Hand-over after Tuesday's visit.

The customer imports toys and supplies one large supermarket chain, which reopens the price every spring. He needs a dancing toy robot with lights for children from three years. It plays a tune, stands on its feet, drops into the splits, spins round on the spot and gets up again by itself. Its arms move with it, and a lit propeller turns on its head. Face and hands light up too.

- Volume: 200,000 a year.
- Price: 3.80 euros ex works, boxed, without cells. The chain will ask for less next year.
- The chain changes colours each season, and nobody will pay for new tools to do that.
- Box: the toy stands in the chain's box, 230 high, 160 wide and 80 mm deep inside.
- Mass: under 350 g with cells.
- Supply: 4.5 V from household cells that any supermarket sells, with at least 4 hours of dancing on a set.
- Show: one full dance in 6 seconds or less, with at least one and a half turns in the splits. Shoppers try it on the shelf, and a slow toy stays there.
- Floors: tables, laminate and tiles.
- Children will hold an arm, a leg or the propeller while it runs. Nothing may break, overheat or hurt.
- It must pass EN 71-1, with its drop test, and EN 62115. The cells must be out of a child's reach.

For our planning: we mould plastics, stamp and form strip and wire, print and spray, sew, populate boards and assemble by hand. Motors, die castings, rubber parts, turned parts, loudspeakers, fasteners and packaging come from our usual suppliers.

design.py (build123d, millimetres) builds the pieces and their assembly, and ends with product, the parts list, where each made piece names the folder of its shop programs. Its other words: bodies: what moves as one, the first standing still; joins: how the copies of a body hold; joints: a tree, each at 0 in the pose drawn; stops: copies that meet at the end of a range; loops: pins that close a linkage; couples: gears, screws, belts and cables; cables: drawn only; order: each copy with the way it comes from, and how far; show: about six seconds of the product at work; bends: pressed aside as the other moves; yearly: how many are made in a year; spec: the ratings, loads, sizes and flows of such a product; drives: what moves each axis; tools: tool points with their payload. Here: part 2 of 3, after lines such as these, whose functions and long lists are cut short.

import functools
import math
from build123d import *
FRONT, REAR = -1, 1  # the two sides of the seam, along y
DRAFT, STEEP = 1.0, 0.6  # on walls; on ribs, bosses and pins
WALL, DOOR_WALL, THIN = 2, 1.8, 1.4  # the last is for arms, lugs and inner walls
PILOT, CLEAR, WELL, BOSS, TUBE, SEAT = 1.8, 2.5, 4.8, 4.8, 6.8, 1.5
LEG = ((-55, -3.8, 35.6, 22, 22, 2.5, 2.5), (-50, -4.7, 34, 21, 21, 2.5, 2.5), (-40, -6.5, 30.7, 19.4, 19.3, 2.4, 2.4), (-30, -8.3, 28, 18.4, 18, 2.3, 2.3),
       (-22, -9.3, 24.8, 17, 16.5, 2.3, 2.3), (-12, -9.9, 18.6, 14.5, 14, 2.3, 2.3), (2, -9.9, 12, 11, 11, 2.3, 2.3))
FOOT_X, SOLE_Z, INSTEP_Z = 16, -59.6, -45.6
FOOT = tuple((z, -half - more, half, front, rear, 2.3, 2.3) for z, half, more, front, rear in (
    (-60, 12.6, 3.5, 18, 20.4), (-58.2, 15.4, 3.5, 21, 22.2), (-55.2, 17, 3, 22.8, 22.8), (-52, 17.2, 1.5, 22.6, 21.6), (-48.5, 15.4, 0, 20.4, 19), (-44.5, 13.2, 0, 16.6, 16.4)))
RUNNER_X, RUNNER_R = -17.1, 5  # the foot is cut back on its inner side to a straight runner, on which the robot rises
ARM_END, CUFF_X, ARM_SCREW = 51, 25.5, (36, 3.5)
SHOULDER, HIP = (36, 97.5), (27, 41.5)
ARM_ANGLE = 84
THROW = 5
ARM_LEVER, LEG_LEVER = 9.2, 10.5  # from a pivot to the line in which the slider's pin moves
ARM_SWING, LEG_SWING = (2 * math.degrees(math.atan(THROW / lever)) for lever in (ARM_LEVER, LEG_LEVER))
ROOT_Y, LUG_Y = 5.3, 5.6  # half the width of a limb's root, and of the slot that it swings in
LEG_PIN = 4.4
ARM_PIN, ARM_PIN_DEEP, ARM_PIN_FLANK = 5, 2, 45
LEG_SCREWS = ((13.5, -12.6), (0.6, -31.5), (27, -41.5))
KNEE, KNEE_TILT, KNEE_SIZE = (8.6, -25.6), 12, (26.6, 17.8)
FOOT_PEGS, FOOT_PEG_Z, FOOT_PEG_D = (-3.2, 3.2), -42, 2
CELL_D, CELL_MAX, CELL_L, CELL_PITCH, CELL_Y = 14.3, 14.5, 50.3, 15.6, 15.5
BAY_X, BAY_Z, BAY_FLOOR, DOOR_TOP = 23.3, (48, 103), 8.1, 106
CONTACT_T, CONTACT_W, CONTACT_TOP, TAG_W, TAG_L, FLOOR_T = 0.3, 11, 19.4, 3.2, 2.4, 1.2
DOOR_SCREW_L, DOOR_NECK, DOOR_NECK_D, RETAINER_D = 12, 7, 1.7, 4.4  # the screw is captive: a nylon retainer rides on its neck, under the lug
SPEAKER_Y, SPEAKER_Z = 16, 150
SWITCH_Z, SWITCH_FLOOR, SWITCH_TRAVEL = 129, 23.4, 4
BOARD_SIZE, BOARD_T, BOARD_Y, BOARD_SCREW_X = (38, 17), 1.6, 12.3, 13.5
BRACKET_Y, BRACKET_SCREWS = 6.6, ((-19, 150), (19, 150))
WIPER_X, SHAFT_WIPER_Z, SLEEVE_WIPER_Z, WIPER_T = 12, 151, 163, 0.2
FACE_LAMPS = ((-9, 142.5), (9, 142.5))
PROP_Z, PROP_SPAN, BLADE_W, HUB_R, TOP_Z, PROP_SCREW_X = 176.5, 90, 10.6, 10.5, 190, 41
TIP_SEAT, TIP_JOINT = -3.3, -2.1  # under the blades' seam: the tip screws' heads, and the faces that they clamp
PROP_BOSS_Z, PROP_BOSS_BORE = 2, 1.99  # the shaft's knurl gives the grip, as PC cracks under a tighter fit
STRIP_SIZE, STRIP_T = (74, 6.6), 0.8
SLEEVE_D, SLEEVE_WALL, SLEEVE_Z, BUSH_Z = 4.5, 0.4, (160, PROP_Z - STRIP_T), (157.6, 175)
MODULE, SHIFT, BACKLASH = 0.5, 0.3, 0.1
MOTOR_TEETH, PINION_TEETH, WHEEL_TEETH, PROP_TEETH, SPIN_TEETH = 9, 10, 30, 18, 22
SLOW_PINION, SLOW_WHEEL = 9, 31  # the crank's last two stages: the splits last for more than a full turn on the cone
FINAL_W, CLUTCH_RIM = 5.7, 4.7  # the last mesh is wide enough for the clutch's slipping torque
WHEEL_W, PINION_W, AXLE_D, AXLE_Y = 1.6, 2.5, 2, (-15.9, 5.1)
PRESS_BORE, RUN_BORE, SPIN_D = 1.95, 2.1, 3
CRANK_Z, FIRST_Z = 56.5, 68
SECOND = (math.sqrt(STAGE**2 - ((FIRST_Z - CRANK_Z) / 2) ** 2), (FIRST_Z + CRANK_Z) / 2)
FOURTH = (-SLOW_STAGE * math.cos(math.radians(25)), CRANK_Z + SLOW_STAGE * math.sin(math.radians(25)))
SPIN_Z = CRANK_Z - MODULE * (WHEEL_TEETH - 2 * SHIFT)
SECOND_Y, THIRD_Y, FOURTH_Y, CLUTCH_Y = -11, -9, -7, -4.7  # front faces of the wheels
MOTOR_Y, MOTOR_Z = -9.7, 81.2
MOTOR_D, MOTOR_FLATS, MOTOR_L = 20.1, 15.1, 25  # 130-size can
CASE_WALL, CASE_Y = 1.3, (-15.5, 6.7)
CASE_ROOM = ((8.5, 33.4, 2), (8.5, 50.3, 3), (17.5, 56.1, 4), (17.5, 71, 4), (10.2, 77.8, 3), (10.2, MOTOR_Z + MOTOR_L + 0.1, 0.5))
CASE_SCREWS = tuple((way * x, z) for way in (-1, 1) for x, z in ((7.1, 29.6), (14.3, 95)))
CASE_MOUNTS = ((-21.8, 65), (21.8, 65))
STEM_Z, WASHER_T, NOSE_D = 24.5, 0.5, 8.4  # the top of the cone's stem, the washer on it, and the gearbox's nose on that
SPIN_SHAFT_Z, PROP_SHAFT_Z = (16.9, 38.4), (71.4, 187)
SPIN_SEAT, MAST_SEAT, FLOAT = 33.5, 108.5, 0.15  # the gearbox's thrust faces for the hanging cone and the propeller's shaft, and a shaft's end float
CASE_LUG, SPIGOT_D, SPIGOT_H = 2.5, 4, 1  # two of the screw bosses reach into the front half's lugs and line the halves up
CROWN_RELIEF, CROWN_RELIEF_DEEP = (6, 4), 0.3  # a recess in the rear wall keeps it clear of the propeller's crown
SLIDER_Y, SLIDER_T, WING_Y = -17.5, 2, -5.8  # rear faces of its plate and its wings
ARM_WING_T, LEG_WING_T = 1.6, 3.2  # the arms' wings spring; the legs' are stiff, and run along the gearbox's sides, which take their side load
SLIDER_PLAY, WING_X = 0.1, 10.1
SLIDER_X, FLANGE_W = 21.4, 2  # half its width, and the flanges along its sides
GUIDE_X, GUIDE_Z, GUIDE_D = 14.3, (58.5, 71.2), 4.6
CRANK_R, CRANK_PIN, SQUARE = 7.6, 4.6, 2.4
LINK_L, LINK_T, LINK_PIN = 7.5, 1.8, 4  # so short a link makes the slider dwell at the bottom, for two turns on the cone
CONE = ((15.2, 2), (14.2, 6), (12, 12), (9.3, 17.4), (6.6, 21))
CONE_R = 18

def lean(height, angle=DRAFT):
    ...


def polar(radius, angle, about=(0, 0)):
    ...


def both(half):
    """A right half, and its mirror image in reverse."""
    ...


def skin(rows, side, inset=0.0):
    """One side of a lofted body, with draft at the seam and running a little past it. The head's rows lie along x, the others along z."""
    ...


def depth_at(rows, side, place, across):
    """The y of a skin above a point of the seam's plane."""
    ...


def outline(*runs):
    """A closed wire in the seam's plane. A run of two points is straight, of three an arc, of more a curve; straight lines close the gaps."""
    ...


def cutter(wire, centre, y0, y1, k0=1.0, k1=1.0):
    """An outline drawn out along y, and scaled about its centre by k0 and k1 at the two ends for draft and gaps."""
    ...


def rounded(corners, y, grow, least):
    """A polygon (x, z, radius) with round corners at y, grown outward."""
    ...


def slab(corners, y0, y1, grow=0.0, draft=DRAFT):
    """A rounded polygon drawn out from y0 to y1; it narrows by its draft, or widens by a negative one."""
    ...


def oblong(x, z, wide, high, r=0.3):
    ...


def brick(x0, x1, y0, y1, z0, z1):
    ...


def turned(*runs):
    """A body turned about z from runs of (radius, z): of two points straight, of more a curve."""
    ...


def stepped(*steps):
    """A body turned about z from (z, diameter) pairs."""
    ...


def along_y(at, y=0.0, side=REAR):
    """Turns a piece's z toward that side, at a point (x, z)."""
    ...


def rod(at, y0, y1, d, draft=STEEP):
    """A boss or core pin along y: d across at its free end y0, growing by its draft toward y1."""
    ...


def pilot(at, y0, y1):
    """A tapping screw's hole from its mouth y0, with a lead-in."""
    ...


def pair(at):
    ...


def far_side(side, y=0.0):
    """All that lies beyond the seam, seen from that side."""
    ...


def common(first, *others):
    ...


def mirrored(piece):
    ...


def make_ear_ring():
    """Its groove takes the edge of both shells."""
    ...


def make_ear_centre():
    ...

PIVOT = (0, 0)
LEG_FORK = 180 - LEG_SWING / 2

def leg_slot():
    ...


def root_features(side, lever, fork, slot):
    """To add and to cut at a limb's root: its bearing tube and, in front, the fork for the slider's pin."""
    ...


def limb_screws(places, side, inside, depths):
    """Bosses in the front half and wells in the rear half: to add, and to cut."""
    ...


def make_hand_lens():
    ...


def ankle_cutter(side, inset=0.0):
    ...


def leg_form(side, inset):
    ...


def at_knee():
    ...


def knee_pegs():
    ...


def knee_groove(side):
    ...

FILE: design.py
@functools.cache
def leg_half(side):
    """The left leg, as it stands."""
    pegs = [(FOOT_X + x, FOOT_PEG_Z) for x in FOOT_PEGS]
    with BuildPart() as half:
        add(leg_form(side, 0))
        add([knee_groove(side), leg_form(side, WALL)], mode=Mode.SUBTRACT)
        inside = skin(LEG, side, WALL / 2)
        screw_adds, screw_cuts = limb_screws(LEG_SCREWS, side, inside, [depth_at(LEG, FRONT, z, x) + 2.8 for x, z in LEG_SCREWS])
        root_adds, root_cuts = root_features(side, LEG_LEVER, LEG_FORK, leg_slot())
        add([*screw_adds, *root_adds, *(common(rod(at, side * THIN, side * 30, FOOT_PEG_D + 2), inside) for at in pegs)])
        add([*screw_cuts, *root_cuts, far_side(side), ankle_cutter(side)], mode=Mode.SUBTRACT)
        add(Pos(FOOT_X, 0, 0) * foot_form(side, -0.2), mode=Mode.SUBTRACT)
        # pegs that carry the foot
        if side == REAR:
            add([along_y(at) * stepped((-4, FOOT_PEG_D - 0.6), (-3.6, FOOT_PEG_D - 0.06), (THIN + 0.5, FOOT_PEG_D + 0.05)) for at in pegs])
        else:
            add([rod(at, -12, -1, FOOT_PEG_D - 0.15) for at in pegs], mode=Mode.SUBTRACT)
            add([rod(at, -14, -24, 3.1) for at in knee_pegs()], mode=Mode.SUBTRACT)
    return half.part


def make_left_front_leg():
    return leg_half(FRONT)


def make_left_rear_leg():
    return leg_half(REAR)


def make_right_front_leg():
    return mirrored(leg_half(FRONT))


def make_right_rear_leg():
    return mirrored(leg_half(REAR))


def knee_form(inset):
    """A ball, whose front is the pad's dome."""
    with BuildPart() as form:
        add(Pos(0, -5.6, 0) * Rot(0, 90, 0) * Rot(0, 0, 90) * Solid.make_sphere(16.6 - inset))
    return at_knee() * form.part


def knee_edge(shrink=0.0):
    long, high = KNEE_SIZE[0] / 2 - shrink * 1.6, KNEE_SIZE[1] / 2 - shrink
    return at_knee() * cutter(outline([(-long, 0), (0, high), (long, 0)], [(long, 0), (0, -high), (-long, 0)]), PIVOT, -6, -28, 1.01, 0.98)


@functools.cache
def knee_pad():
    with BuildPart() as pad:
        add(knee_form(0))
        add(knee_edge(), mode=Mode.INTERSECT)
        add(common(knee_form(THIN), knee_edge(1.3)), mode=Mode.SUBTRACT)
        add(skin(LEG, FRONT, -0.04), mode=Mode.SUBTRACT)
        add([common(rod(at, -16, -26, 3.06), knee_form(THIN / 2)) for at in knee_pegs()])
    return pad.part


def make_left_knee():
    return knee_pad()


def make_right_knee():
    return mirrored(knee_pad())


def foot_form(side, inset):
    """The left foot. Sole, instep and runner lean by the draft."""
    edge = [(RUNNER_X, SOLE_Z, RUNNER_R), (30, SOLE_Z, 0.3), (30, INSTEP_Z, 0.3), (RUNNER_X, INSTEP_Z, 0.3)]
    with BuildPart() as form:
        add(skin(FOOT, side, inset))
        add(slab(edge, -side * 12, side * 34, 0.15 - inset, STEEP), mode=Mode.INTERSECT)
    return form.part


@functools.cache
def foot_half(side):
    with BuildPart() as half:
        add(foot_form(side, 0))
        add(foot_form(side, THIN), mode=Mode.SUBTRACT)
        add(slab(oblong(0, FOOT_PEG_Z - 0.7, 12, 7, 1), -side, side * (THIN - 0.05)))  # tab between the leg's halves
        add([far_side(side), *(rod((x, FOOT_PEG_Z), -3, 3, FOOT_PEG_D + 0.15, 0) for x in FOOT_PEGS)], mode=Mode.SUBTRACT)
    return half.part


def make_left_toe():
    return foot_half(FRONT)


def make_left_heel():
    return foot_half(REAR)


def make_right_toe():
    return mirrored(foot_half(FRONT))


def make_right_heel():
    return mirrored(foot_half(REAR))


def make_cone():
    with BuildPart() as cone:
        add(turned([(CONE_R, 0), (CONE_R - 0.1, 1.3)], CONE, [(3.3, CONE[-1][1] + 0.3), (3.2, STEM_Z)]))
        for angle in range(0, 360, 45):  # flutes
            add(Solid.revolve(Face(outline([(r + 0.45, z - 1) for r, z in CONE[:4]], [(CONE[3][0] - 0.8, CONE[3][1] - 0.8), (CONE[0][0] - 1, 1)])), 12, Axis.Z).rotate(Axis.Z, angle + 16.5))
        add(turned([(CONE[0][0] - 1.3, -1), (CONE[0][0] - 1.6, 2)], [(r - 1.6, z - k * 0.35) for k, (r, z) in enumerate(CONE)]), mode=Mode.SUBTRACT)
        add(stepped((15, 6), (CONE[-1][1], 6.3)))
        add(stepped((SPIN_SHAFT_Z[0], SPIN_D - 0.04), (STEM_Z - 0.4, SPIN_D - 0.04), (STEM_Z + 0.1, SPIN_D + 0.5)), mode=Mode.SUBTRACT)  # pressed home on the knurl
    return cone.part


def propeller_form(way, inset):
    """The cover (way 1) or the base (-1): two hollow blades and a hub, from the plane in which they meet."""
    with BuildPart() as form:
        with BuildSketch(Plane.XY.offset(-way * inset)):
            SlotOverall(PROP_SPAN - 2 * inset, BLADE_W - 2 * inset)
        extrude(amount=way * (3.2 if way > 0 else 2.4))
        fillet(form.edges().group_by(Axis.Z)[-1 if way > 0 else 0], (2.2 if way > 0 else 1.6) - inset)
        if way > 0:
            top = TOP_Z - PROP_Z - inset
            add(turned([(HUB_R - inset, -inset), (HUB_R - 0.5 - inset, 4.5), (8.4 - inset, 9 - inset / 2), (5 - inset / 2, top - 1.1), (1, top)]))
        else:
            add(stepped((inset, 2 * (HUB_R - inset)), (-3.2 + inset, 2 * (HUB_R - inset) - 0.4), (-4.1 + inset, 2 * (HUB_R - inset) - 2)))
    return form.part


def propeller_cab(inset):
    """The little cab on the hub."""
    with BuildPart() as cab:
        with BuildSketch(Plane.XY.offset(-inset)):
            RectangleRounded(10.4 - 2 * inset, 22.6 - 2 * inset, 4 - inset)
        extrude(amount=10.6, taper=4)
        fillet(cab.edges().group_by(Axis.Z)[-1], 2 - inset)
    return cab.part


def make_propeller_cover():
    with BuildPart() as cover:
        add([propeller_form(1, 0), propeller_cab(0)])
        add([propeller_form(1, 1.1), propeller_cab(1.1)], mode=Mode.SUBTRACT)
        # the boss that is pressed home on the shaft's knurl
        add(stepped((PROP_BOSS_Z, 5), (TOP_Z - PROP_Z - 1.1, 5.2)))
        add(stepped((PROP_BOSS_Z - 0.1, AXLE_D + 0.7), (PROP_BOSS_Z + 0.4, PROP_BOSS_BORE), (PROP_SHAFT_Z[1] - PROP_Z, PROP_BOSS_BORE)), mode=Mode.SUBTRACT)
        for way in (-1, 1):
            add(Pos(way * PROP_SCREW_X, 0, 0) * stepped((TIP_JOINT, 3.8), (2.6, 4)))
            add(Pos(way * PROP_SCREW_X, 0, 0) * stepped((TIP_JOINT - 0.1, 1.42), (2.2, 1.32)), mode=Mode.SUBTRACT)
            add(Pos(way * STRIP_PEG_X, 0, 0) * stepped((0, 3.7), (2.6, 3.8)))  # posts that clamp the lamp strip
            add(Pos(way * STRIP_PEG_X, 0, 0) * stepped((-0.1, 1.7), (2, 1.6)), mode=Mode.SUBTRACT)
    return cover.part


def make_propeller_base():
    with BuildPart() as base:
        add(propeller_form(-1, 0))
        add(propeller_form(-1, 1.1), mode=Mode.SUBTRACT)
        add(stepped((-3.5, SLEEVE_D + 2.8), (-STRIP_T - 1, SLEEVE_D + 2.7)))  # the hub is steadied by the sleeve and stops short of its solder
        add(stepped((-4.2, SLEEVE_D + 0.5), (-3.8, SLEEVE_D + 0.06), (0, SLEEVE_D + 0.06)), mode=Mode.SUBTRACT)
        for way in (-1, 1):
            add(Pos(way * PROP_SCREW_X, 0, 0) * stepped((TIP_SEAT - 1.5, 5.9), (-1.2, 6.1)))
            add(Pos(way * PROP_SCREW_X, 0, 0) * stepped((TIP_SEAT - 1.6, 3.7), (TIP_SEAT, 3.6), (TIP_SEAT, 1.9), (TIP_JOINT, 1.9), (TIP_JOINT, 4), (0, 4.1)), mode=Mode.SUBTRACT)
            add(Pos(way * STRIP_PEG_X, 0, 0) * stepped((-1.8, 3), (-STRIP_T, 3), (-STRIP_T, 1.5), (0.5, 1.4)))  # pegs for the lamp strip
    return base.part


# ---------------------------------------------------------------- gear train

PRESSURE = math.radians(20)
LOW = Align.CENTER, Align.CENTER, Align.MIN


def tip_radius(teeth, shift=SHIFT):
    return MODULE * (teeth / 2 + shift + (1 if shift > 0 else 0.9))


def half_tooth(teeth, shift, r):
    """Half the angle that an involute tooth takes up at radius r, in radians."""
    slope = math.acos(min(MODULE * teeth / 2 * math.cos(PRESSURE) / r, 1))
    return (math.pi / 2 + 2 * shift * math.tan(PRESSURE)) / teeth + math.tan(PRESSURE) - PRESSURE - math.tan(slope) + slope


def spur(teeth, z0, z1):
    """Involute teeth, the first along +x. Pinions are shifted out; wheels are shifted in and give the backlash."""
    shift, thin = (SHIFT, 0) if teeth < 17 else (-SHIFT, BACKLASH / (MODULE * teeth))
    root, tip = MODULE * (teeth / 2 + shift - 1.35), tip_radius(teeth, shift)
    start = max(root, MODULE * teeth / 2 * math.cos(PRESSURE))
    flank = [(r, math.degrees(half_tooth(teeth, shift, r) - thin)) for r in (start, (start + tip) / 2, tip)]
    pitch, edges = 360 / teeth, []
    for k in range(teeth):
        up, down, after = ([Vector(*polar(r, (k + step) * pitch + way * angle), z0) for r, angle in flank] for step, way in ((0, -1), (0, 1), (1, -1)))
        floor = [Vector(*polar(root, (k + part) * pitch), z0) for part in (1 / 3, 2 / 3)]
        edges += [Edge.make_three_point_arc(*up), Edge.make_line(up[2], down[2]), Edge.make_three_point_arc(*down[::-1]), *Wire.make_polygon([down[0], *floor, after[0]], close=False).edges()]
    return Solid.extrude(Face(Wire(edges)), (0, 0, z1 - z0))


def crown_gap(pinion):
    """From a pinion's axis to the face of the crown that it turns."""
    return tip_radius(pinion) + 0.2


def radial_teeth(count, sections):
    """Teeth on a face, through sections (radius, (z, half width) at the root, the same at the tip)."""
    tooth = Solid.make_loft([Wire.make_polygon([(r, -w0, z0), (r, w0, z0), (r, w1, z1), (r, -w1, z1)]) for r, (z0, w0), (z1, w1) in sections], ruled=True)
    return [tooth.rotate(Axis.Z, 360 * k / count) for k in range(count)]


def crown_radius(teeth):
    return MODULE * teeth / 2 + (0.7 if teeth < 20 else 1)


def crown(teeth, pinion):
    """A disc below z = 0 with face-gear teeth on it: at each radius they are the rack that rolls with the pinion there."""
    sections, gap = [], crown_gap(pinion)
    for r in (MODULE * teeth / 2 * 0.97, crown_radius(teeth)):
        rolling = r * pinion / teeth
        slope = math.tan(math.acos(MODULE * pinion / 2 * math.cos(PRESSURE) / rolling))
        half = math.pi * r / teeth - rolling * half_tooth(pinion, SHIFT, rolling) - BACKLASH / 2
        sections.append((r, *((z, min(half + (gap - z - rolling) * slope, 0.47 * math.pi * r / teeth * 2)) for z in (-0.02, 1.08))))
    return stepped((-1.2, 2 * crown_radius(teeth) + 0.3), (0, 2 * crown_radius(teeth) + 0.3)).fuse(*radial_teeth(teeth, sections))


def bore(d, z0, z1):
    """A through hole with a lead-in at each end."""
    return stepped((z0 - 0.05, d + 0.4), (z0 + 0.2, d), (z1 - 0.2, d), (z1 + 0.05, d + 0.4))


CROWN_Y = MOTOR_Y - crown_gap(MOTOR_TEETH)
PINION_L, PINION_Z = 5.4, 2.8  # the motor's pinion, and how far it stands from the can
PROP_PINION_Y = (-6.9, -3.7)  # from the crown wheel's end to the flange


def make_motor_pinion():
    with BuildPart() as pinion:
        add(spur(MOTOR_TEETH, 0, PINION_L))
        add(bore(PRESS_BORE, 0, PINION_L), mode=Mode.SUBTRACT)
    return pinion.part


def make_crown_wheel():
    """The motor turns its crown; its pinion turns the second gear, and its end face the propeller's pinion."""
    end = PROP_PINION_Y[0] - CROWN_Y
    with BuildPart() as wheel:
        add(crown(WHEEL_TEETH, MOTOR_TEETH))
        add(spur(PINION_TEETH, 1.3, end))
        add(stepped((-0.5, 6.6), (1.3, 6.3)))
        add(bore(PRESS_BORE, -1.2, end), mode=Mode.SUBTRACT)
    return wheel.part


def double_gear(wheel, pinion, wide, hole, hub=0):
    with BuildPart() as gear:
        add(spur(wheel, 0, WHEEL_W))
        add(spur(pinion, WHEEL_W, WHEEL_W + wide))
        if hub:
            add(stepped((-hub, 4.1), (0, 4.2)))
        add(bore(hole, -hub, WHEEL_W + wide), mode=Mode.SUBTRACT)
    return gear.part


def make_double_gear():
    return double_gear(WHEEL_TEETH, PINION_TEETH, PINION_W, PRESS_BORE)


def make_final_gear():
    return double_gear(SLOW_WHEEL, SLOW_PINION, FINAL_W, PRESS_BORE)


CRANK_Y, JOURNAL_Y, JOURNAL_D = CASE_Y[0] - 0.2, -13.6, 5  # the back of the crank's disc, and the end and size of its hub
CRANK_SHAFT_D, IDLER_BORE = 2.2, 2.28  # the shaft steps down for its knurl, which the idler passes freely
IDLER_W = CLUTCH_Y - 0.1 - THIRD_Y - WHEEL_W


def make_idler_gear():
    """It runs loose on the crank shaft, and passes that shaft's forward thrust to two posts of the gearbox."""
    return double_gear(WHEEL_TEETH, SLOW_PINION, IDLER_W, IDLER_BORE, THIRD_Y - JOURNAL_Y - 0.4)


def crown_with_hub(teeth, hole, hub):
    with BuildPart() as gear:
        add(crown(teeth, PINION_TEETH))
        add(stepped((-hub, hole + 2.2), (-1, hole + 2.3)))
        add(bore(hole, -hub, 0), mode=Mode.SUBTRACT)
    return gear.part


PROP_CROWN_Z, SPIN_CROWN_Z = FIRST_Z + crown_gap(PINION_TEETH), SPIN_Z - crown_gap(PINION_TEETH)
SHELF_Z = MOTOR_Z - CASE_WALL  # the underside of the shelf that the motor stands on
SHAFT_BUSH_D, SHAFT_BUSH_L, SHAFT_BUSH_FLANGE = 4.2, 4, 1
SHAFT_BUSH_Z = SHELF_Z - 0.05
PROP_SEAT_D, PROP_SEAT_Z = 1.8, SHAFT_BUSH_Z - SHAFT_BUSH_FLANGE - FLOAT  # the shaft steps down for its lower knurl, and the crown stops on that step


def make_propeller_crown():
    return crown_with_hub(PROP_TEETH, PROP_SEAT_D - 0.05, PROP_SEAT_Z - PROP_CROWN_Z)


def make_shaft_bush():
    """The propeller shaft's lower bearing: it lies in a notch of the shelf, and the motor's can keeps it there."""
    with BuildPart() as bush:
        add(stepped((-SHAFT_BUSH_FLANGE, 6), (0, 6), (0, SHAFT_BUSH_D), (SHAFT_BUSH_L, SHAFT_BUSH_D - 2 * lean(SHAFT_BUSH_L, STEEP))))
        add(bore(RUN_BORE, -SHAFT_BUSH_FLANGE, SHAFT_BUSH_L), mode=Mode.SUBTRACT)
    return bush.part


def make_spin_crown():
    return crown_with_hub(SPIN_TEETH, SPIN_D - 0.08, SPIN_CROWN_Z - SPIN_SEAT - FLOAT)


# Crank and cone each have a ratchet clutch: a spring presses a loose wheel's eight ramps into those of a flange that is fast on the shaft.
# The crank's slips at about 0.2 N m, so that it holds while the robot rises and its feet drag over the floor. The cone's slips at about 0.04 N m.
# Ramps, crank, link, the slider's guides and the limbs' forks and pivots get silicone grease, like the gears.
DOGS, DOG_R, DOG_H, FLANGE_D, FLANGE_T = 8, (4.2, 5.5), 0.45, 11.2, 1
CRANK_RAMP, SPIN_RAMP = 40, 25  # how far the ramps lean from the face
CLUTCH_W, CLUTCH_SLEEVE, CAP_T = 2.65, 4, 1
CAP_BACK = CASE_Y[1] - CASE_WALL - 0.1
CLUTCH_SPRING = dict(wire=0.9, outer=7, active_coils=3, free_length=9.55, fitted_length=round(CAP_BACK - CAP_T - CLUTCH_Y - CLUTCH_W, 2))


def dogs(root, tip, ramp):
    run = abs(tip - root) / math.tan(math.radians(ramp)) / (sum(DOG_R) / 2)
    half = 0.24 * math.tau / DOGS
    return radial_teeth(DOGS, [(r, (root, r * (half + run / 2)), (tip, r * (half - run / 2))) for r in DOG_R])


def make_clutch_hub():
    with BuildPart() as hub:
        add(stepped((0, FLANGE_D), (FLANGE_T, FLANGE_D), (FLANGE_T, CLUTCH_SLEEVE), (5.2, CLUTCH_SLEEVE - 0.08)))
        add(dogs(FLANGE_T - 0.02, FLANGE_T + DOG_H, CRANK_RAMP))
        add(bore(PRESS_BORE, 0, 5.2), mode=Mode.SUBTRACT)
    return hub.part


def make_clutch_wheel():
    web, recess = FLANGE_T + DOG_H, FLANGE_D + 0.4
    with BuildPart() as wheel:
        add(spur(SLOW_WHEEL, 0, CLUTCH_RIM))
        add([stepped((-1, recess + 0.1), (web, recess)), stepped((CLUTCH_W, recess), (CLUTCH_RIM + 1, recess + 0.1))], mode=Mode.SUBTRACT)
        add([dog.rotate(Axis.Z, 180 / DOGS) for dog in dogs(web + 0.02, FLANGE_T, CRANK_RAMP)])
        add(bore(CLUTCH_SLEEVE + 0.1, web, CLUTCH_W), mode=Mode.SUBTRACT)
    return wheel.part


def make_clutch_cap():
    with BuildPart() as cap:
        add(stepped((0, 7.6), (CAP_T, 7.6), (CAP_T, CLUTCH_SLEEVE + 0.1), (4.4, CLUTCH_SLEEVE)))
        add(bore(PRESS_BORE, 0, 4.4), mode=Mode.SUBTRACT)
    return cap.part


SLIP_SPRING = dict(wire=0.4, outer=4.6, active_coils=3, free_length=6.5, fitted_length=3.15)
COLLAR_FLANGE, COLLAR_SLEEVE, COLLAR_L = 5.2, 3.6, 3.4
SPIN_FLANGE_Y = THIRD_Y + WHEEL_W - 0.1 - FLANGE_T  # the faces that carry the cone's ramps
SPIN_WEB_Y = SPIN_FLANGE_Y - DOG_H


def make_spin_wheel():
    """A loose cup on its axle; z = 0 is the face that carries its ramps."""
    front = THIRD_Y - SPIN_WEB_Y
    with BuildPart() as wheel:
        add(spur(WHEEL_TEETH, front, front + WHEEL_W))
        add(stepped((-FLANGE_T, FLANGE_D + 1.8), (front, FLANGE_D + 1.8)))
        add(stepped((0, FLANGE_D + 0.4), (WHEEL_W + 1, FLANGE_D + 0.5)), mode=Mode.SUBTRACT)
        add(dogs(-0.02, DOG_H, SPIN_RAMP))
        add(bore(RUN_BORE, -FLANGE_T, 0), mode=Mode.SUBTRACT)
    return wheel.part


def make_spin_pinion():
    """Fast on its axle; z = 0 is the face that carries its ramps."""
    teeth, end = FLANGE_T + PINION_W, FOURTH_Y + WHEEL_W + FINAL_W - SPIN_FLANGE_Y
    with BuildPart() as pinion:
        add(stepped((0, FLANGE_D), (FLANGE_T, FLANGE_D), (FLANGE_T, 3.9), (end, 3.8)))
        add(spur(PINION_TEETH, FLANGE_T, teeth))
        add([dog.rotate(Axis.Z, 180 / DOGS) for dog in dogs(0.02, -DOG_H, SPIN_RAMP)])
        add(bore(PRESS_BORE, 0, end), mode=Mode.SUBTRACT)
    return pinion.part


def make_propeller_pinion():
    """Loose on its axle: a spring presses it on the crown wheel's end, and it slips when about 5 mN m hold the propeller."""
    wide = PROP_PINION_Y[1] - PROP_PINION_Y[0]
    with BuildPart() as pinion:
        add(stepped((0, 3.9), (wide, 3.9), (wide, COLLAR_FLANGE), (wide + FLANGE_T, COLLAR_FLANGE)))
        add(spur(PINION_TEETH, 0.3, wide))
        add(bore(RUN_BORE, 0, wide + FLANGE_T), mode=Mode.SUBTRACT)
    return pinion.part


def make_collar():
    """Pressed on: the seat of each slip spring, and the thrust collar by which the propeller's shaft hangs."""
    with BuildPart() as collar:
        add(stepped((0, COLLAR_FLANGE), (FLANGE_T, COLLAR_FLANGE), (FLANGE_T, COLLAR_SLEEVE + 0.05), (COLLAR_L, COLLAR_SLEEVE)))
        add(bore(PRESS_BORE, 0, COLLAR_L), mode=Mode.SUBTRACT)
    return collar.part


def tube(outer, wall, length):
    with BuildPart() as piece:
        Cylinder(outer / 2, length, align=LOW)
        Cylinder(outer / 2 - wall, length, align=LOW, mode=Mode.SUBTRACT)
    return piece.part


def make_clutch_spring():
    return tube(CLUTCH_SPRING["outer"], CLUTCH_SPRING["wire"], CLUTCH_SPRING["fitted_length"])


def make_slip_spring():
    return tube(SLIP_SPRING["outer"], SLIP_SPRING["wire"], SLIP_SPRING["fitted_length"])


PIN_CHAMFER = 0.2


def pin(d, length):
    with BuildPart() as piece:
        Cylinder(d / 2, length, align=LOW)
        chamfer(piece.edges().filter_by(GeomType.CIRCLE), PIN_CHAMFER)
    return piece.part


AXLE_L = AXLE_Y[1] - AXLE_Y[0]
CRANK_T = 1.6
HEAD_L, CRANK_SHAFT_L, CRANK_STEP = JOURNAL_Y - CRANK_Y + CRANK_T, 24, CLUTCH_Y - CRANK_Y + CRANK_T


def make_axle():
    return pin(AXLE_D, AXLE_L)


def make_spin_shaft():
    return pin(SPIN_D, SPIN_SHAFT_Z[1] - SPIN_SHAFT_Z[0])


def make_propeller_shaft():
    step = PROP_SEAT_Z - PROP_SHAFT_Z[0]
    with BuildPart() as shaft:
        add(pin(PROP_SEAT_D, step + 1))
        add(Pos(0, 0, step - PIN_CHAMFER / 2) * pin(AXLE_D, PROP_SHAFT_Z[1] - PROP_SEAT_Z + PIN_CHAMFER / 2))
    return shaft.part


def make_crank_shaft():
    """The crank sits on its square head; the clutch's hub stops on its step."""
    with BuildPart() as shaft:
        add(pin(AXLE_D, CRANK_SHAFT_L))
        add(pin(CRANK_SHAFT_D, CRANK_STEP + PIN_CHAMFER / 2))
        Box(SQUARE, SQUARE, HEAD_L, align=LOW)
    return shaft.part


def make_crank():
    """The disc's back is z = 0; the pin stands on +x."""
    hub, top = CRANK_Y - JOURNAL_Y, CRANK_Y - SLIDER_Y + LINK_T - 0.1
    with BuildPart() as crank:
        add(stepped((hub, JOURNAL_D - 0.4), (hub + 0.3, JOURNAL_D), (0, JOURNAL_D), (0, 2 * CRANK_R), (CRANK_T, 2 * CRANK_R - 0.06)))
        with Locations((THROW, 0, 0)):
            add(stepped((1, CRANK_PIN), (top - 0.3, CRANK_PIN), (top, CRANK_PIN - 0.6)))
            add(stepped((0.9, 2), (top + 1, 2.1)), mode=Mode.SUBTRACT)
        Box(SQUARE - 0.05, SQUARE - 0.05, 10, mode=Mode.SUBTRACT)
    return crank.part


def make_link():
    """The crank's eye is at the origin, the slider's on +y."""
    eyes = ((0, CRANK_PIN + 0.12), (LINK_L, LINK_PIN + 0.12))
    with BuildPart() as link:
        with BuildSketch():
            with Locations((0, LINK_L / 2)):
                Rectangle(LINK_PIN + 2, LINK_L)
            for y, d in eyes:
                with Locations((0, y)):
                    Circle(d / 2 + 1.3)
        extrude(amount=LINK_T)
        add([Pos(0, y, 0) * bore(d, 0, LINK_T) for y, d in eyes], mode=Mode.SUBTRACT)
    return link.part

# ---------------------------------------------------------------- gearbox and slider

AXLES = ((0, FIRST_Z), SECOND, FOURTH, (0, SPIN_Z))
GUIDES = tuple((way * GUIDE_X, z) for way in (-1, 1) for z in GUIDE_Z)
SPIGOTS = CASE_SCREWS[0], CASE_SCREWS[3]
THRUST_POSTS = tuple(polar(4.8, angle, (0, CRANK_Z)) for angle in (160, 310))
PLATE_Y = SLIDER_Y - SLIDER_T - SLIDER_PLAY  # the back of the retaining plates
LINK_TOP = (0, CRANK_Z - THROW + LINK_L)  # the slider's pin for the link


def case_form(side, inset):
    depth = CASE_Y[side == REAR]
    with BuildPart() as form:
        add(slab(both(CASE_ROOM), -side * (1 + inset), depth - side * inset, CASE_WALL - inset + lean(CASE_Y[0]) + lean(inset)))
        if side == FRONT:  # hump over the motor
            low, high = MOTOR_Z - CASE_WALL + inset, MOTOR_Z + MOTOR_L + 0.1 + CASE_WALL - inset
            hump = slab(oblong(0, (low + high) / 2, 23 - 2 * inset, high - low, 1.7 - inset), MOTOR_Y - 3, MOTOR_Y - MOTOR_FLATS / 2 - 0.05 - CASE_WALL + inset, 0.1)
            hump = hump.cut(across([(-20, high - 2.4), (-17, high + 0.6), (-20, high + 0.6)])) if not inset else hump  # its top edge is bevelled to clear the chest
            add(common(hump, Pos(0, MOTOR_Y, 0) * Rot(0, 0, 90) * stepped((low - 1, MOTOR_D + 0.2 + 2 * (CASE_WALL - inset)), (high + 1, MOTOR_D + 0.2 + 2 * (CASE_WALL - inset)))))
        else:  # bulge behind the spin crown
            add(slab(oblong(0, SPIN_CROWN_Z - 0.4, 11 - 2 * inset, 6.2 - 2 * inset, 0.5), 2, depth + 1.5 - inset))
    return form.part


def case_half(side):
    depth = CASE_Y[side == REAR]
    floor = depth - side * CASE_WALL
    with BuildPart() as half:
        add(case_form(side, 0))
        add(Rot(0, 0, -90 * side) * stepped((STEM_Z + WASHER_T, NOSE_D - 0.6), (STEM_Z + WASHER_T + 0.3, NOSE_D), (CASE_ROOM[0][1] - 0.6, NOSE_D)))
        for x, z in CASE_SCREWS + CASE_MOUNTS:  # lugs
            toward = (-math.copysign(1.5, x), 0) if z > SPIN_Z else (-math.copysign(1.2, x), 1.2)
            wide, thick = (6.2, CASE_LUG) if side == FRONT and (x, z) in CASE_SCREWS else (5.6, SEAT)
            add(slab(oblong(x + toward[0], z + toward[1], wide + 2 * abs(toward[0]), wide + 2 * toward[1], wide / 2 - 0.2), -side, side * thick))
        if side == REAR:
            for x, z in CASE_SCREWS:  # bosses, drawn out to the wall
                boss = oblong(x - math.copysign(0.8, x), z, BOSS + 1.6, BOSS, 2.2) if z > SPIN_Z else oblong(x, z + 0.8, BOSS, BOSS + 1.6, 2.2)
                add(slab(boss, 6.5, 1, draft=-STEEP))
        add(case_form(side, CASE_WALL), mode=Mode.SUBTRACT)
        add(slab(oblong(0, MOTOR_Z - CASE_WALL / 2, 22, CASE_WALL), floor + side * 0.5, -side, draft=STEEP))  # the motor's shelf
        add(slab(oblong(0, SPIN_SEAT - 0.5, 6.4, 1), 0, floor + side * 0.5, draft=-STEEP))  # the spin crown's seat
        if side == FRONT:
            add([rod(at, THIRD_Y - 0.1, floor - 0.5, 3) for at in THRUST_POSTS])
            add([rod(at, AXLE_Y[0] - 1.1, depth + 0.5, 4.2) for at in AXLES])
            add([rod(at, y, depth + 0.5, d) for at in GUIDES for y, d in ((PLATE_Y, GUIDE_D), (SLIDER_Y + SLIDER_PLAY, GUIDE_D + 1.8))])  # the slider's posts and their shoulders
            add([along_y(at) * stepped((AXLE_Y[0] - 0.1, RUN_BORE), (floor - 0.3, RUN_BORE), (floor + 0.1, RUN_BORE + 0.8)) for at in AXLES], mode=Mode.SUBTRACT)
            add([*(pilot(at, PLATE_Y, floor + 0.5) for at in GUIDES), rod((0, CRANK_Z), depth - 1, floor + 1, JOURNAL_D + 0.1, 0)], mode=Mode.SUBTRACT)
            add([rod(at, -3, 3, CLEAR, 0) for at in CASE_SCREWS], mode=Mode.SUBTRACT)
            add([along_y(at) * stepped((-SPIGOT_H - 0.1, SPIGOT_D + 0.04), (-0.2, SPIGOT_D + 0.04), (0.1, SPIGOT_D + 0.5)) for at in SPIGOTS], mode=Mode.SUBTRACT)
            # ways in for the motor's boss and its terminals
            for wide, y, z0, z1 in ((6.3, MOTOR_Y - 3.15, SHELF_Z - 0.5, MOTOR_Z + 0.5), (15.4, MOTOR_Y - 3.6, MOTOR_Z + MOTOR_L - 0.5, MOTOR_Z + MOTOR_L + 3)):
                add(slab(oblong(0, (z0 + z1) / 2, wide, z1 - z0), y, 1, draft=-STEEP), mode=Mode.SUBTRACT)
        else:
            add(slab(oblong(0, PROP_CROWN_Z, *CROWN_RELIEF, 0.5), floor + CROWN_RELIEF_DEEP, floor - 0.5, draft=-DRAFT), mode=Mode.SUBTRACT)
            add([rod(at, 2.6, floor + 0.5, 4) for at in AXLES])
            add([along_y(at) * stepped((2.5, RUN_BORE + 0.6), (2.9, RUN_BORE), (AXLE_Y[1] + FLOAT, RUN_BORE)) for at in AXLES], mode=Mode.SUBTRACT)
            add(rod((0, CRANK_Z), floor - 1, depth + 1, RUN_BORE, 0), mode=Mode.SUBTRACT)
            add(Rot(0, 0, -90) * stepped((MAST_SEAT - 1.2, 6), (MAST_SEAT, 6)))
        add(far_side(side), mode=Mode.SUBTRACT)
        if side == REAR:  # ribs that hold the motor down, the spigots and the screws' holes
            add([slab(oblong(way * 4.6, MOTOR_Z + 12, 1.3, 16), floor + 0.5, MOTOR_Y + MOTOR_FLATS / 2, draft=STEEP) for way in (-1, 1)])
            add([rod(at, -SPIGOT_H, 0.5, SPIGOT_D, 0) for at in SPIGOTS])
            add([pilot(at, -SPIGOT_H if at in SPIGOTS else 0, 7) for at in CASE_SCREWS], mode=Mode.SUBTRACT)
        add([rod(at, -3, 3, CLEAR, 0) for at in CASE_MOUNTS], mode=Mode.SUBTRACT)
        add(Rot(0, 0, -90 * side) * stepped((STEM_Z, SPIN_D + 0.1), (SPIN_SEAT + 0.5, SPIN_D + 0.1)), mode=Mode.SUBTRACT)
        if side == REAR:
            add([stepped((z - 1, d), (z + CASE_WALL + 1.5, d)) for z, d in ((SHELF_Z, SHAFT_BUSH_D + 0.05), (MOTOR_Z + MOTOR_L, AXLE_D + 0.5))], mode=Mode.SUBTRACT)
    return half.part


def make_gearbox_front():
    return case_half(FRONT)


def make_gearbox_rear():
    return case_half(REAR)


def fork_pins():
    """The slider's four pins, at the bottom of its stroke."""
    return [p for (x, z), lever in ((HIP, LEG_LEVER), (SHOULDER, ARM_LEVER)) for p in pair((x - lever, z - THROW))]


def across(points):
    return Solid.extrude(Face(Wire.make_polygon([(-60, y, z) for y, z in points])), (120, 0, 0))


def make_slider():
    """A channel astride the gearbox, sliding on its four posts; the link lies in the pan on its front."""
    face, pan_floor = SLIDER_Y - SLIDER_T, SLIDER_Y - LINK_T - 0.2
    (_, _), (leg_x, leg_z), (_, _), (arm_x, arm_z) = fork_pins()
    leg, arm = LEG_PIN / 2 + 0.5, ARM_PIN / 2 + 0.1
    edge = [(WING_X - 0.5, 37.4, 0.3), (WING_X, 35.6, 1), (leg_x - 2, leg_z - leg, 2), (leg_x + leg, leg_z - leg, 2.6), (leg_x + leg, 40, 2), (SLIDER_X, 45.4, 2), (SLIDER_X, 75, 2), (20.2, 83, 4),
            (arm_x + 1.7, arm_z - 3.4, 2), (arm_x + 1.7, arm_z + arm, 2.4), (arm_x - 4, arm_z + arm, 2), (12.6, 85, 2), (12.6, 78, 1), (9.6, 75, 1), (9.6, 68.4, 1.5)]
    hollow = [(WING_X, 30, 0.3), (WING_X, 38.6, 0.5), (12.6, 40, 1), (17.2, 40, 1), (SLIDER_X - FLANGE_W, 46, 2), (SLIDER_X - FLANGE_W, 74.6, 2), (18.8, 78.2, 1)]
    pan = [(9.2, 47.3, 5), (9.2, 55, 3), (0, 65.3, 3.8)]
    # from the side, as (y, z) from the bottom up: the plate steps back to the wings
    front = [(WING_Y - LEG_WING_T, 25), (WING_Y - LEG_WING_T, 36.2), (face + 1.6, 37), (face, 38.6), (face, 78.8), (face + 1, 79.8), (WING_Y - ARM_WING_T, 80.4), (WING_Y - ARM_WING_T, 105)]
    with BuildPart() as slider:
        add(slab(both(edge), WING_Y + 0.5, face - 0.5, draft=STEEP))
        add(across([(WING_Y, 25), *front, (WING_Y, 105)]), mode=Mode.INTERSECT)
        add(slab(both(hollow), SLIDER_Y, WING_Y + 0.5, draft=-STEEP), mode=Mode.SUBTRACT)
        add(slab(both(pan), face + 0.5, pan_floor - SLIDER_T, 1.5))
        add(slab(both(pan), pan_floor, SLIDER_Y + 0.5, draft=-DRAFT), mode=Mode.SUBTRACT)
        add(along_y(LINK_TOP) * stepped((pan_floor - 0.5, LINK_PIN), (SLIDER_Y - 0.4, LINK_PIN), (SLIDER_Y - 0.1, LINK_PIN - 0.6)))
        add(rod(LINK_TOP, SLIDER_Y - 1.3, pan_floor - SLIDER_T - 1, 1.6), mode=Mode.SUBTRACT)
        low, high = GUIDE_Z[0] - 2 * THROW, GUIDE_Z[1]
        add([slab(oblong(way * GUIDE_X, (low + high) / 2, GUIDE_D + 0.3, high - low + GUIDE_D + 0.6, 2.2), SLIDER_Y + 1, face - 1, draft=0) for way in (-1, 1)], mode=Mode.SUBTRACT)
        for at in fork_pins()[:2]:
            add(along_y(at) * stepped((WING_Y - 0.5, LEG_PIN), (-3, LEG_PIN - 0.05), (-2.6, LEG_PIN - 0.8)))
            add(rod(at, -4.2, face, 1.6), mode=Mode.SUBTRACT)
        for at in fork_pins()[2:]:
            cone = along_y(at) * stepped((WING_Y - 0.5, ARM_PIN), (-ROOT_Y, ARM_PIN), (ARM_PIN_DEEP - ROOT_Y, ARM_PIN - 2 * lean(ARM_PIN_DEEP, ARM_PIN_FLANK)))
            add(common(cone, slab(both(edge), WING_Y - 1, 0, -0.1, STEEP)))
        # bevels clear the shell: at the belly, along the chest, and where an arm's wing springs forward
        for (x, y, z), (u, v, w) in (((18.5, -16, 37.4), (1, -1, -1)), ((SLIDER_X - 1, face, 80), (1, -1, 0)), ((arm_x + 1, WING_Y - ARM_WING_T, arm_z), (4, -2, 1))):
            add([Plane((way * x, y, z), z_dir=(way * u, v, w)) * brick(-50, 50, -50, 50, 0, 10) for way in (-1, 1)], mode=Mode.SUBTRACT)
    return slider.part


def make_retaining_plate():
    with BuildPart() as plate:
        with BuildSketch():
            SlotCenterToCenter(GUIDE_Z[1] - GUIDE_Z[0], 6.6, rotation=90)
            with GridLocations(0, GUIDE_Z[1] - GUIDE_Z[0], 1, 2):
                Circle(CLEAR / 2, mode=Mode.SUBTRACT)
        extrude(amount=THIN)
    return plate.part


# ---------------------------------------------------------------- electrics

CELL_SPRING = dict(wire=0.4, outer=4.6, active_coils=4, free_length=8.5, fitted_length=round(BAY_Z[1] - BAY_Z[0] - 2 * CONTACT_T - CELL_L, 2))
WIPER_PRESS = 0.4
WIPERS = (((WIPER_X, SHAFT_WIPER_Z), WIPER_PRESS - AXLE_D / 2), ((-WIPER_X, SLEEVE_WIPER_Z), WIPER_PRESS - SLEEVE_D / 2))  # screw, and y of its seat
WIPER_EYE, WIPER_W, WIPER_L = 5.6, 2.4, WIPER_X + 2.5
SWITCH_PINS = (-4.7, 0, 4.7)
BOARD_R, BOARD_HOLE, SWITCH_HOLE, SOCKET_HOLE = 1.5, 2.7, 1.6, 0.55
STRIP_R, STRIP_BORE, STRIP_HOLE, STRIP_PEG_X = 1, 2.3, 1.6, 34.5
# Every lead ends in a keyed plug of 1.25 pitch. The sockets stand in two rows, clear of the propeller's shaft; that of the cells has three ways, so that no other plug fits it.
SOCKET_ROW, SOCKET_PITCH, SOCKET_W, SOCKET_H, MATED_H = 6.3, 1.25, 3.2, 4.2, 5.7
SOCKETS = {"right hand": (-15.5, -1, 2), "motor": (-10.3, -1, 2), "left hand": (15.5, -1, 2), "propeller": (-15.5, 1, 2), "speaker": (-10.3, 1, 2),
           "right face": (10.3, 1, 2), "left face": (15.5, 1, 2), "cells": (9.7, -1, 3)}  # x, row, ways


def pin_places(ways):
    return [(k - (ways - 1) / 2) * SOCKET_PITCH for k in range(ways)]


def socket_pins(name):
    """Their places on the board."""
    x, row, ways = SOCKETS[name]
    return [(x + u, row * SOCKET_ROW) for u in pin_places(ways)]


TAG_Y = BAY_FLOOR - FLOOR_T  # where a contact's tag is bent over behind the bay's floor


def contact_corners(cells, end):
    """A contact's outline (x, y, radius); the tag lies on x = 0, under the outer cell, and runs to y = end."""
    right, left, tag = CONTACT_W / 2, -CONTACT_W / 2 - CELL_PITCH * (cells - 1), TAG_W / 2
    return [(left, BAY_FLOOR, 0.5), (-tag, BAY_FLOOR, 0.3), (-tag, end, 0.1), (tag, end, 0.1), (tag, BAY_FLOOR, 0.3), (right, BAY_FLOOR, 0.5), (right, CONTACT_TOP, 3), (left, CONTACT_TOP, 3)]


def stamped(corners, thickness):
    return Solid.extrude(Face(Wire(rounded(corners, 0, 0, 0.1))).rotate(Axis.X, -90), (0, 0, thickness))


def contact(cells):
    t = CONTACT_T
    with BuildPart() as plate:
        with BuildSketch(Plane.YZ) as tag:
            Polygon((TAG_Y + 0.5, 0), (TAG_Y + 0.5, t), (TAG_Y - 2 * t, t), (TAG_Y - 2 * t, -t - TAG_L), (TAG_Y - t, -t - TAG_L), (TAG_Y - t, 0), align=None)
            for corner, radius in (((TAG_Y - 2 * t, t, 0), 2 * t), ((TAG_Y - t, 0, 0), t)):
                fillet(tag.vertices().sort_by_distance(corner)[0], radius)
        extrude(amount=TAG_W / 2, both=True)
        add(stamped(contact_corners(cells, TAG_Y + 0.1), t))
    return plate.part


def make_end_contact():
    return contact(1)


def make_link_contact():
    return contact(2)


def make_cell_spring():
    return tube(CELL_SPRING["outer"], CELL_SPRING["wire"], CELL_SPRING["fitted_length"])


def wiper_corners():
    eye, half = WIPER_EYE / 2, WIPER_W / 2
    right = [(-eye - 2, half, 0.4), (-eye, half, 0.3), (-eye, eye, 1), (eye, eye, 1), (eye + 1.6, half, 1), (WIPER_L, half, 0.6)]
    return right + [(x, -y, r) for x, y, r in reversed(right)]


def make_wiper():
    """A bronze leaf with a solder tag behind its screw."""
    with BuildPart() as wiper:
        add(stamped(wiper_corners(), WIPER_T))
        Cylinder(CLEAR / 2, 2, mode=Mode.SUBTRACT)
    return wiper.part


def make_contact_sleeve():
    return tube(SLEEVE_D, SLEEVE_WALL, SLEEVE_Z[1] - SLEEVE_Z[0])


BUSH_D, BUSH_WALL = SLEEVE_D - 2 * SLEEVE_WALL + 0.05, 0.9


def make_insulating_bush():
    return tube(BUSH_D, BUSH_WALL, BUSH_Z[1] - BUSH_Z[0])


def make_bracket():
    """It carries the propeller shaft's upper bearing, the two wipers and the face's lamps."""
    front = BRACKET_Y - THIN
    edge = [(-13.5, 138.4, 3), (13.5, 138.4, 3), (22.6, 147, 3), (22.6, 153.4, 3), (4, 159, 2), (-8, 166.2, 2), (-15.2, 166.2, 3), (-15.2, 157, 2), (-22.6, 153.4, 3), (-22.6, 147, 3)]
    with BuildPart() as bracket:
        add(slab(edge, BRACKET_Y, front))
        add([rod(at, y, front + 0.5, BOSS) for at, y in WIPERS])
        add([rod(at, 3.7, front + 0.5, 7.5) for at in FACE_LAMPS])
        add(slab(oblong(0, BUSH_Z[0] - 1.7, 6.4, 1.6), -2.2, front + 0.5, draft=-STEEP))
        add([stepped((BUSH_Z[0] - 3, RUN_BORE + 0.1), (BUSH_Z[0] + 1, RUN_BORE + 0.1)), brick(-RUN_BORE / 2 - 0.05, RUN_BORE / 2 + 0.05, -3, 0, BUSH_Z[0] - 3, BUSH_Z[0] + 1)], mode=Mode.SUBTRACT)
        add([pilot(at, y, BRACKET_Y + 1) for at, y in WIPERS], mode=Mode.SUBTRACT)
        add([*(rod(at, 2, 8, 5.15, 0) for at in FACE_LAMPS), *(rod(at, 2, 8, CLEAR, 0) for at in BRACKET_SCREWS)], mode=Mode.SUBTRACT)
    return bracket.part


KNOB_Y = SWITCH_FLOOR - THIN - 1.3


def make_switch_knob():
    with BuildPart() as knob:
        with BuildSketch():
            RectangleRounded(17, 8.6, 2)
        extrude(amount=1.1)
        for z, grow in ((1.1, 0), (5.3, -0.15)):
            with BuildSketch(Plane.XY.offset(z)):
                RectangleRounded(8 + grow, 6.2 + grow, 2.8)
        loft()
        chamfer(knob.edges().group_by(Axis.Z)[-1], 0.5)
        with Locations((0, 0, 5.2)), GridLocations(1.8, 0, 3, 1):
            Box(0.9, 3.6, 0.5, align=LOW)
        add(Rot(90, 0, 0) * slab(oblong(0, 0, 4.14, 3.14, 0.1), 0, 3.8, draft=STEEP), mode=Mode.SUBTRACT)  # socket for the switch's lever
    return knob.part


def make_sound_board():
    with BuildPart() as board:
        with BuildSketch():
            RectangleRounded(*BOARD_SIZE, BOARD_R)
            with GridLocations(2 * BOARD_SCREW_X, 0, 2, 1):
                Circle(BOARD_HOLE / 2, mode=Mode.SUBTRACT)
            with Locations(*((x, 0) for x in SWITCH_PINS)):
                Circle(SWITCH_HOLE / 2, mode=Mode.SUBTRACT)
            with Locations(*(at for name in SOCKETS for at in socket_pins(name))):
                Circle(SOCKET_HOLE / 2, mode=Mode.SUBTRACT)
        extrude(amount=BOARD_T)
    return board.part


def make_lamp_strip():
    with BuildPart() as strip:
        with BuildSketch():
            RectangleRounded(*STRIP_SIZE, STRIP_R)
            Circle(STRIP_BORE / 2, mode=Mode.SUBTRACT)
            with GridLocations(2 * STRIP_PEG_X, 0, 2, 1):
                Circle(STRIP_HOLE / 2, mode=Mode.SUBTRACT)
        extrude(amount=STRIP_T)
    return strip.part


# ---------------------------------------------------------------- bought parts


def tapping_screw(d, length):
    with BuildPart() as screw:
        add(stepped((-length, 0.2 * d), (0.8 * d - length, d), (0, d), (0, 1.9 * d), (0.48 * d, 1.9 * d), (0.83 * d, 1.27 * d)))
        with Locations((0, 0, 0.83 * d)):
            Box(d, 0.22 * d, 0.8 * d, mode=Mode.SUBTRACT)
            Box(0.22 * d, d, 0.8 * d, mode=Mode.SUBTRACT)
    return screw.part


def make_screw():
    return tapping_screw(2.3, 8)


def make_short_screw():
    return tapping_screw(2.3, 6)


def make_tip_screw():
    return tapping_screw(1.7, 5)


def make_door_screw():
    with BuildPart() as screw:
        add(tapping_screw(2.3, DOOR_SCREW_L))
        add(Pos(0, 0, -DOOR_NECK) * tube(3, (3 - DOOR_NECK_D) / 2, DOOR_NECK), mode=Mode.SUBTRACT)
    return screw.part


def make_screw_retainer():
    return tube(RETAINER_D, (RETAINER_D - DOOR_NECK_D - 0.1) / 2, WASHER_T)


def plug_nose(ways, tight=0.0):
    """What enters the socket, with its key."""
    long, wide = (ways - 1) * SOCKET_PITCH + 2 + tight, 2.2 + tight
    return brick(-long / 2, long / 2, -wide / 2, wide / 2, 1, SOCKET_H + 0.1).fuse(brick(-0.5, 0.5, 0, SOCKET_W / 2, 1.8, SOCKET_H + 0.1))


def make_socket(ways):
    with BuildPart() as socket:
        Box((ways - 1) * SOCKET_PITCH + 3, SOCKET_W, SOCKET_H, align=LOW)
        add(plug_nose(ways), mode=Mode.SUBTRACT)
        with Locations(*((x, 0, -2.3) for x in pin_places(ways))):
            Box(0.32, 0.32, 2.3, align=LOW)
    return socket.part


def make_plug(ways):
    with BuildPart() as plug:
        add(plug_nose(ways, 0.03))
        with Locations((0, 0, SOCKET_H + 0.1)):
            Box((ways - 1) * SOCKET_PITCH + 3, SOCKET_W, MATED_H - SOCKET_H - 0.1, align=LOW)
    return plug.part


def make_thrust_washer():
    return tube(7, 1.9, WASHER_T)


def make_cell():
    with BuildPart() as cell:
        add(stepped((0, 13.5), (0.5, CELL_D), (48.6, CELL_D), (49.1, 13.5), (49.1, 5.1), (CELL_L, 5.1)))
    return cell.part


def make_lamp():
    with BuildPart() as lamp:
        add(turned([(2.9, 0), (2.9, 1)], [(2.5, 1), (2.5, 6.1)], [(2.5, 6.1), polar(2.5, 45, (0, 6.1)), (0.1, 8.6)]))
        with GridLocations(2.5, 0, 2, 1):
            Box(0.5, 0.5, 4, align=(Align.CENTER, Align.CENTER, Align.MAX))
    return lamp.part


def motor_can(d, top, length):
    with BuildSketch(Plane.XY.offset(top)) as can:
        Circle(d / 2)
        Rectangle(d + 1, MOTOR_FLATS + d - MOTOR_D, mode=Mode.INTERSECT)
    return Solid.extrude(can.face().moved(Pos(0, 0, top)), (0, 0, -length))


MOTOR_TAB_X = 6.6


def make_motor():
    with BuildPart() as motor:
        add(motor_can(MOTOR_D, 0, MOTOR_L - 5))
        fillet(motor.faces().sort_by(Axis.Z)[-1].edges(), 0.9)
        add(motor_can(MOTOR_D - 1, 5 - MOTOR_L, 5))  # end cap
        add([stepped((0, 6.1), (1.6, 6.1)), stepped((-MOTOR_L - 1.5, 6.1), (-MOTOR_L, 6.1))])
        Cylinder(1.02, 5.2, mode=Mode.SUBTRACT)
        with Locations((0, 0, -MOTOR_L - 3)), GridLocations(2 * MOTOR_TAB_X, 0, 2, 1):
            Box(0.4, 2, 3, align=LOW)
    return motor.part


def make_motor_shaft():
    with BuildPart() as shaft:
        add(Pos(0, 0, -2.5) * pin(2, 11.5))
    return shaft.part


SPEAKER_D = 28  # outside diameter
SPEAKER_H = 5  # depth over all
SPEAKER_RIM = 2  # width of the gasket on the rim
SPEAKER_RIM_H = 0.6  # gasket thickness
SPEAKER_TRAY = 2.6  # depth from the gasket's front to the basket's floor
SPEAKER_FLOOR = 22  # diameter of the basket's floor
SPEAKER_CUP = 13.5  # magnet cup diameter
SPEAKER_VENT = 2.2  # vents in the floor


def make_speaker_basket():
    a, b, g = SPEAKER_D / 2 - SPEAKER_RIM - 0.8, SPEAKER_FLOOR / 2, -SPEAKER_RIM_H
    with BuildPart() as basket:
        with BuildSketch(Plane.XZ):  # 0.5 mm sheet, pressed to a tray with a flat rim
            with BuildLine():
                Polyline((0, -SPEAKER_TRAY), (b, -SPEAKER_TRAY), (a, g), (SPEAKER_D / 2, g), (SPEAKER_D / 2, g - 0.5), (a + 0.5, g - 0.5), (b + 0.4, -SPEAKER_TRAY - 0.5), (0, -SPEAKER_TRAY - 0.5), close=True)
            make_face()
        revolve(axis=Axis.Z)
        with PolarLocations((SPEAKER_CUP + SPEAKER_FLOOR) / 4, 6):
            Cylinder(SPEAKER_VENT / 2, 100, mode=Mode.SUBTRACT)
        with Locations((0, 0, -SPEAKER_H)):
            Cylinder(SPEAKER_CUP / 2, SPEAKER_H - SPEAKER_TRAY, align=(Align.CENTER, Align.CENTER, Align.MIN))  # the magnet in its cup
        fillet(basket.edges().group_by(Axis.Z)[0], 0.5)
    return basket.part


def make_speaker_cone():
    a, g, c = SPEAKER_D / 2 - SPEAKER_RIM, -SPEAKER_RIM_H, SPEAKER_CUP * 0.36
    roll, low = 0.07 * SPEAKER_D, -SPEAKER_TRAY + 0.6
    with BuildPart() as cone:
        with BuildSketch(Plane.XZ):  # rim, roll, cone and dome: one curve drawn twice, 0.25 mm apart
            with BuildLine():
                for up in (0, 0.25):
                    Line((a - 0.02, g + up), (a - 0.8, g + up))
                    ThreePointArc((a - 0.8, g + up), (a - 0.8 - roll / 2, g + up + 0.1 * roll), (a - 0.8 - roll, g + up))
                    Line((a - 0.8 - roll, g + up), (c, low + up))
                    ThreePointArc((c, low + up), (c / 2, low + up + 0.19 * c), (0, low + up + 0.25 * c))
                Line((a - 0.02, g), (a - 0.02, g + 0.25))
                Line((0, low + 0.25 * c), (0, low + 0.25 * c + 0.25))
            make_face()
        revolve(axis=Axis.Z)
    return cone.part


def make_speaker_gasket():
    with BuildPart() as gasket:
        Cylinder(SPEAKER_D / 2, SPEAKER_RIM_H, align=(Align.CENTER, Align.CENTER, Align.MAX))
        Cylinder(SPEAKER_D / 2 - SPEAKER_RIM, SPEAKER_RIM_H, align=(Align.CENTER, Align.CENTER, Align.MAX), mode=Mode.SUBTRACT)
    return gasket.part


def make_speaker_terminals():
    wide = (SPEAKER_FLOOR - SPEAKER_CUP) / 2 - 0.6
    with BuildPart() as terminals:
        with Locations((0, -(SPEAKER_FLOOR + SPEAKER_CUP) / 4, -SPEAKER_TRAY - 0.5)):
            Box(SPEAKER_CUP * 0.38, wide, 0.6, align=(Align.CENTER, Align.CENTER, Align.MAX))
        with Locations((-SPEAKER_CUP * 0.1, -(SPEAKER_FLOOR + SPEAKER_CUP) / 4, -SPEAKER_TRAY - 1.1), (SPEAKER_CUP * 0.1, -(SPEAKER_FLOOR + SPEAKER_CUP) / 4, -SPEAKER_TRAY - 1.1)):
            Cylinder(min(wide, SPEAKER_CUP * 0.2) * 0.4, 0.2, align=(Align.CENTER, Align.CENTER, Align.MAX))  # solder
    return terminals.part


def make_switch_body():
    with BuildPart() as body:
        Box(12.7, 6.9, 8, align=LOW)
        with Locations((0, 0, 8)):
            Box(4.2 + SWITCH_TRAVEL, 3.2, 2, mode=Mode.SUBTRACT)
        with Locations(*((x, 0, -1.2) for x in SWITCH_PINS)):
            Box(1.2, 0.4, 4)
    return body.part


def make_switch_lever():
    with BuildPart() as lever:
        with Locations((-SWITCH_TRAVEL / 2, 0, 7.05)):
            Box(4, 3, 4.95, align=LOW)
    return lever.part


# ---------------------------------------------------------------- places

LEFT, RIGHT = 1, -1  # the robot's own left is +x


def at_shoulder(way):
    return Pos(way * SHOULDER[0], 0, SHOULDER[1])


def at_arm(way):
    return at_shoulder(way) * Rot(0, way * (90 - ARM_ANGLE), 0)


def at_hand(way, x):
    return at_arm(way) * Pos(way * x, 0, 0) * Rot(0, way * 90, 0)


def at_leg(way):
    return Location((way * HIP[0], 0, HIP[1]), (0, -way * LEG_SWING, 0))


def on_axle(at, y, turn=0.0):
    return along_y(at, y) * Rot(0, 0, turn)


def meshed(turn, driver, driver_teeth, follower, follower_teeth):
    """The angle at which a wheel's gap meets its driver's tooth."""
    line = math.degrees(math.atan2(driver[1] - follower[1], follower[0] - driver[0]))
    return line + 180 + 180 / follower_teeth - (turn - line) * driver_teeth / follower_teeth


FIRST, CRANK, SPIN = (0, FIRST_Z), (0, CRANK_Z), (0, SPIN_Z)
FIRST_TURN = 0
SECOND_TURN = meshed(FIRST_TURN, FIRST, PINION_TEETH, SECOND, WHEEL_TEETH)
THIRD_TURN = meshed(SECOND_TURN, SECOND, PINION_TEETH, CRANK, WHEEL_TEETH)
FOURTH_TURN = meshed(THIRD_TURN, CRANK, SLOW_PINION, FOURTH, SLOW_WHEEL)
CLUTCH_TURN = meshed(FOURTH_TURN, FOURTH, SLOW_PINION, CRANK, SLOW_WHEEL)
SPIN_TURN = meshed(THIRD_TURN, CRANK, WHEEL_TEETH, SPIN, WHEEL_TEETH)
SPIN_CROWN_TURN = -90 + 180 / SPIN_TEETH - (SPIN_TURN - 90) * PINION_TEETH / SPIN_TEETH
MOTOR_AT = Location((0, MOTOR_Y, MOTOR_Z), (180, 0, 0))
SPEAKER_AT = along_y((0, SPEAKER_Z), SPEAKER_Y) * Rot(0, 0, 180)
SWITCH_AT = along_y((0, SWITCH_Z), BOARD_Y)
BOARD_AT = along_y((0, SWITCH_Z), BOARD_Y, FRONT)
CONTACT_LOW, CONTACT_HIGH = BAY_Z[0] + CONTACT_T, BAY_Z[1] - CONTACT_T  # the contacts' faces
FLIP = Rot(0, 180, 0)
SPIN_SPRING_Y, PROP_SPRING_Y = SPIN_WEB_Y - FLANGE_T - SLIP_SPRING["fitted_length"], PROP_PINION_Y[1] + FLANGE_T  # their front ends


def at_cell(x, way):
    return Pos(x, CELL_Y, CONTACT_HIGH - CELL_L) if way > 0 else Pos(x, CELL_Y, CONTACT_LOW + CELL_L) * FLIP


def at_cell_spring(x, way):
    return Pos(x, CELL_Y, CONTACT_LOW if way > 0 else CONTACT_HIGH - CELL_SPRING["fitted_length"])


def at_wiper(at, y):
    return along_y(at, y, FRONT) * Rot(0, 0, 180 if at[0] > 0 else 0)


def at_socket(name):
    x, row, _ = SOCKETS[name]
    return BOARD_AT * Pos(x, row * SOCKET_ROW, BOARD_T)


def limb_screw_places(way):
    return [*(at_leg(way) * along_y((way * x, z), SEAT) for x, z in LEG_SCREWS), at_arm(way) * along_y((way * ARM_SCREW[0], ARM_SCREW[1]), SEAT)]


if __name__ == "__main__":
    screw, short_screw, tip_screw, lamp, cell = make_screw(), make_short_screw(), make_tip_screw(), make_lamp(), make_cell()
    axle, lens, collar, slip_spring, plate = make_axle(), make_hand_lens(), make_collar(), make_slip_spring(), make_retaining_plate()
    socket, plug, leads = make_socket(2), make_plug(2), [name for name in SOCKETS if name != "cells"]
    ear_ring, ear_centre, wiper = make_ear_ring(), make_ear_centre(), make_wiper()
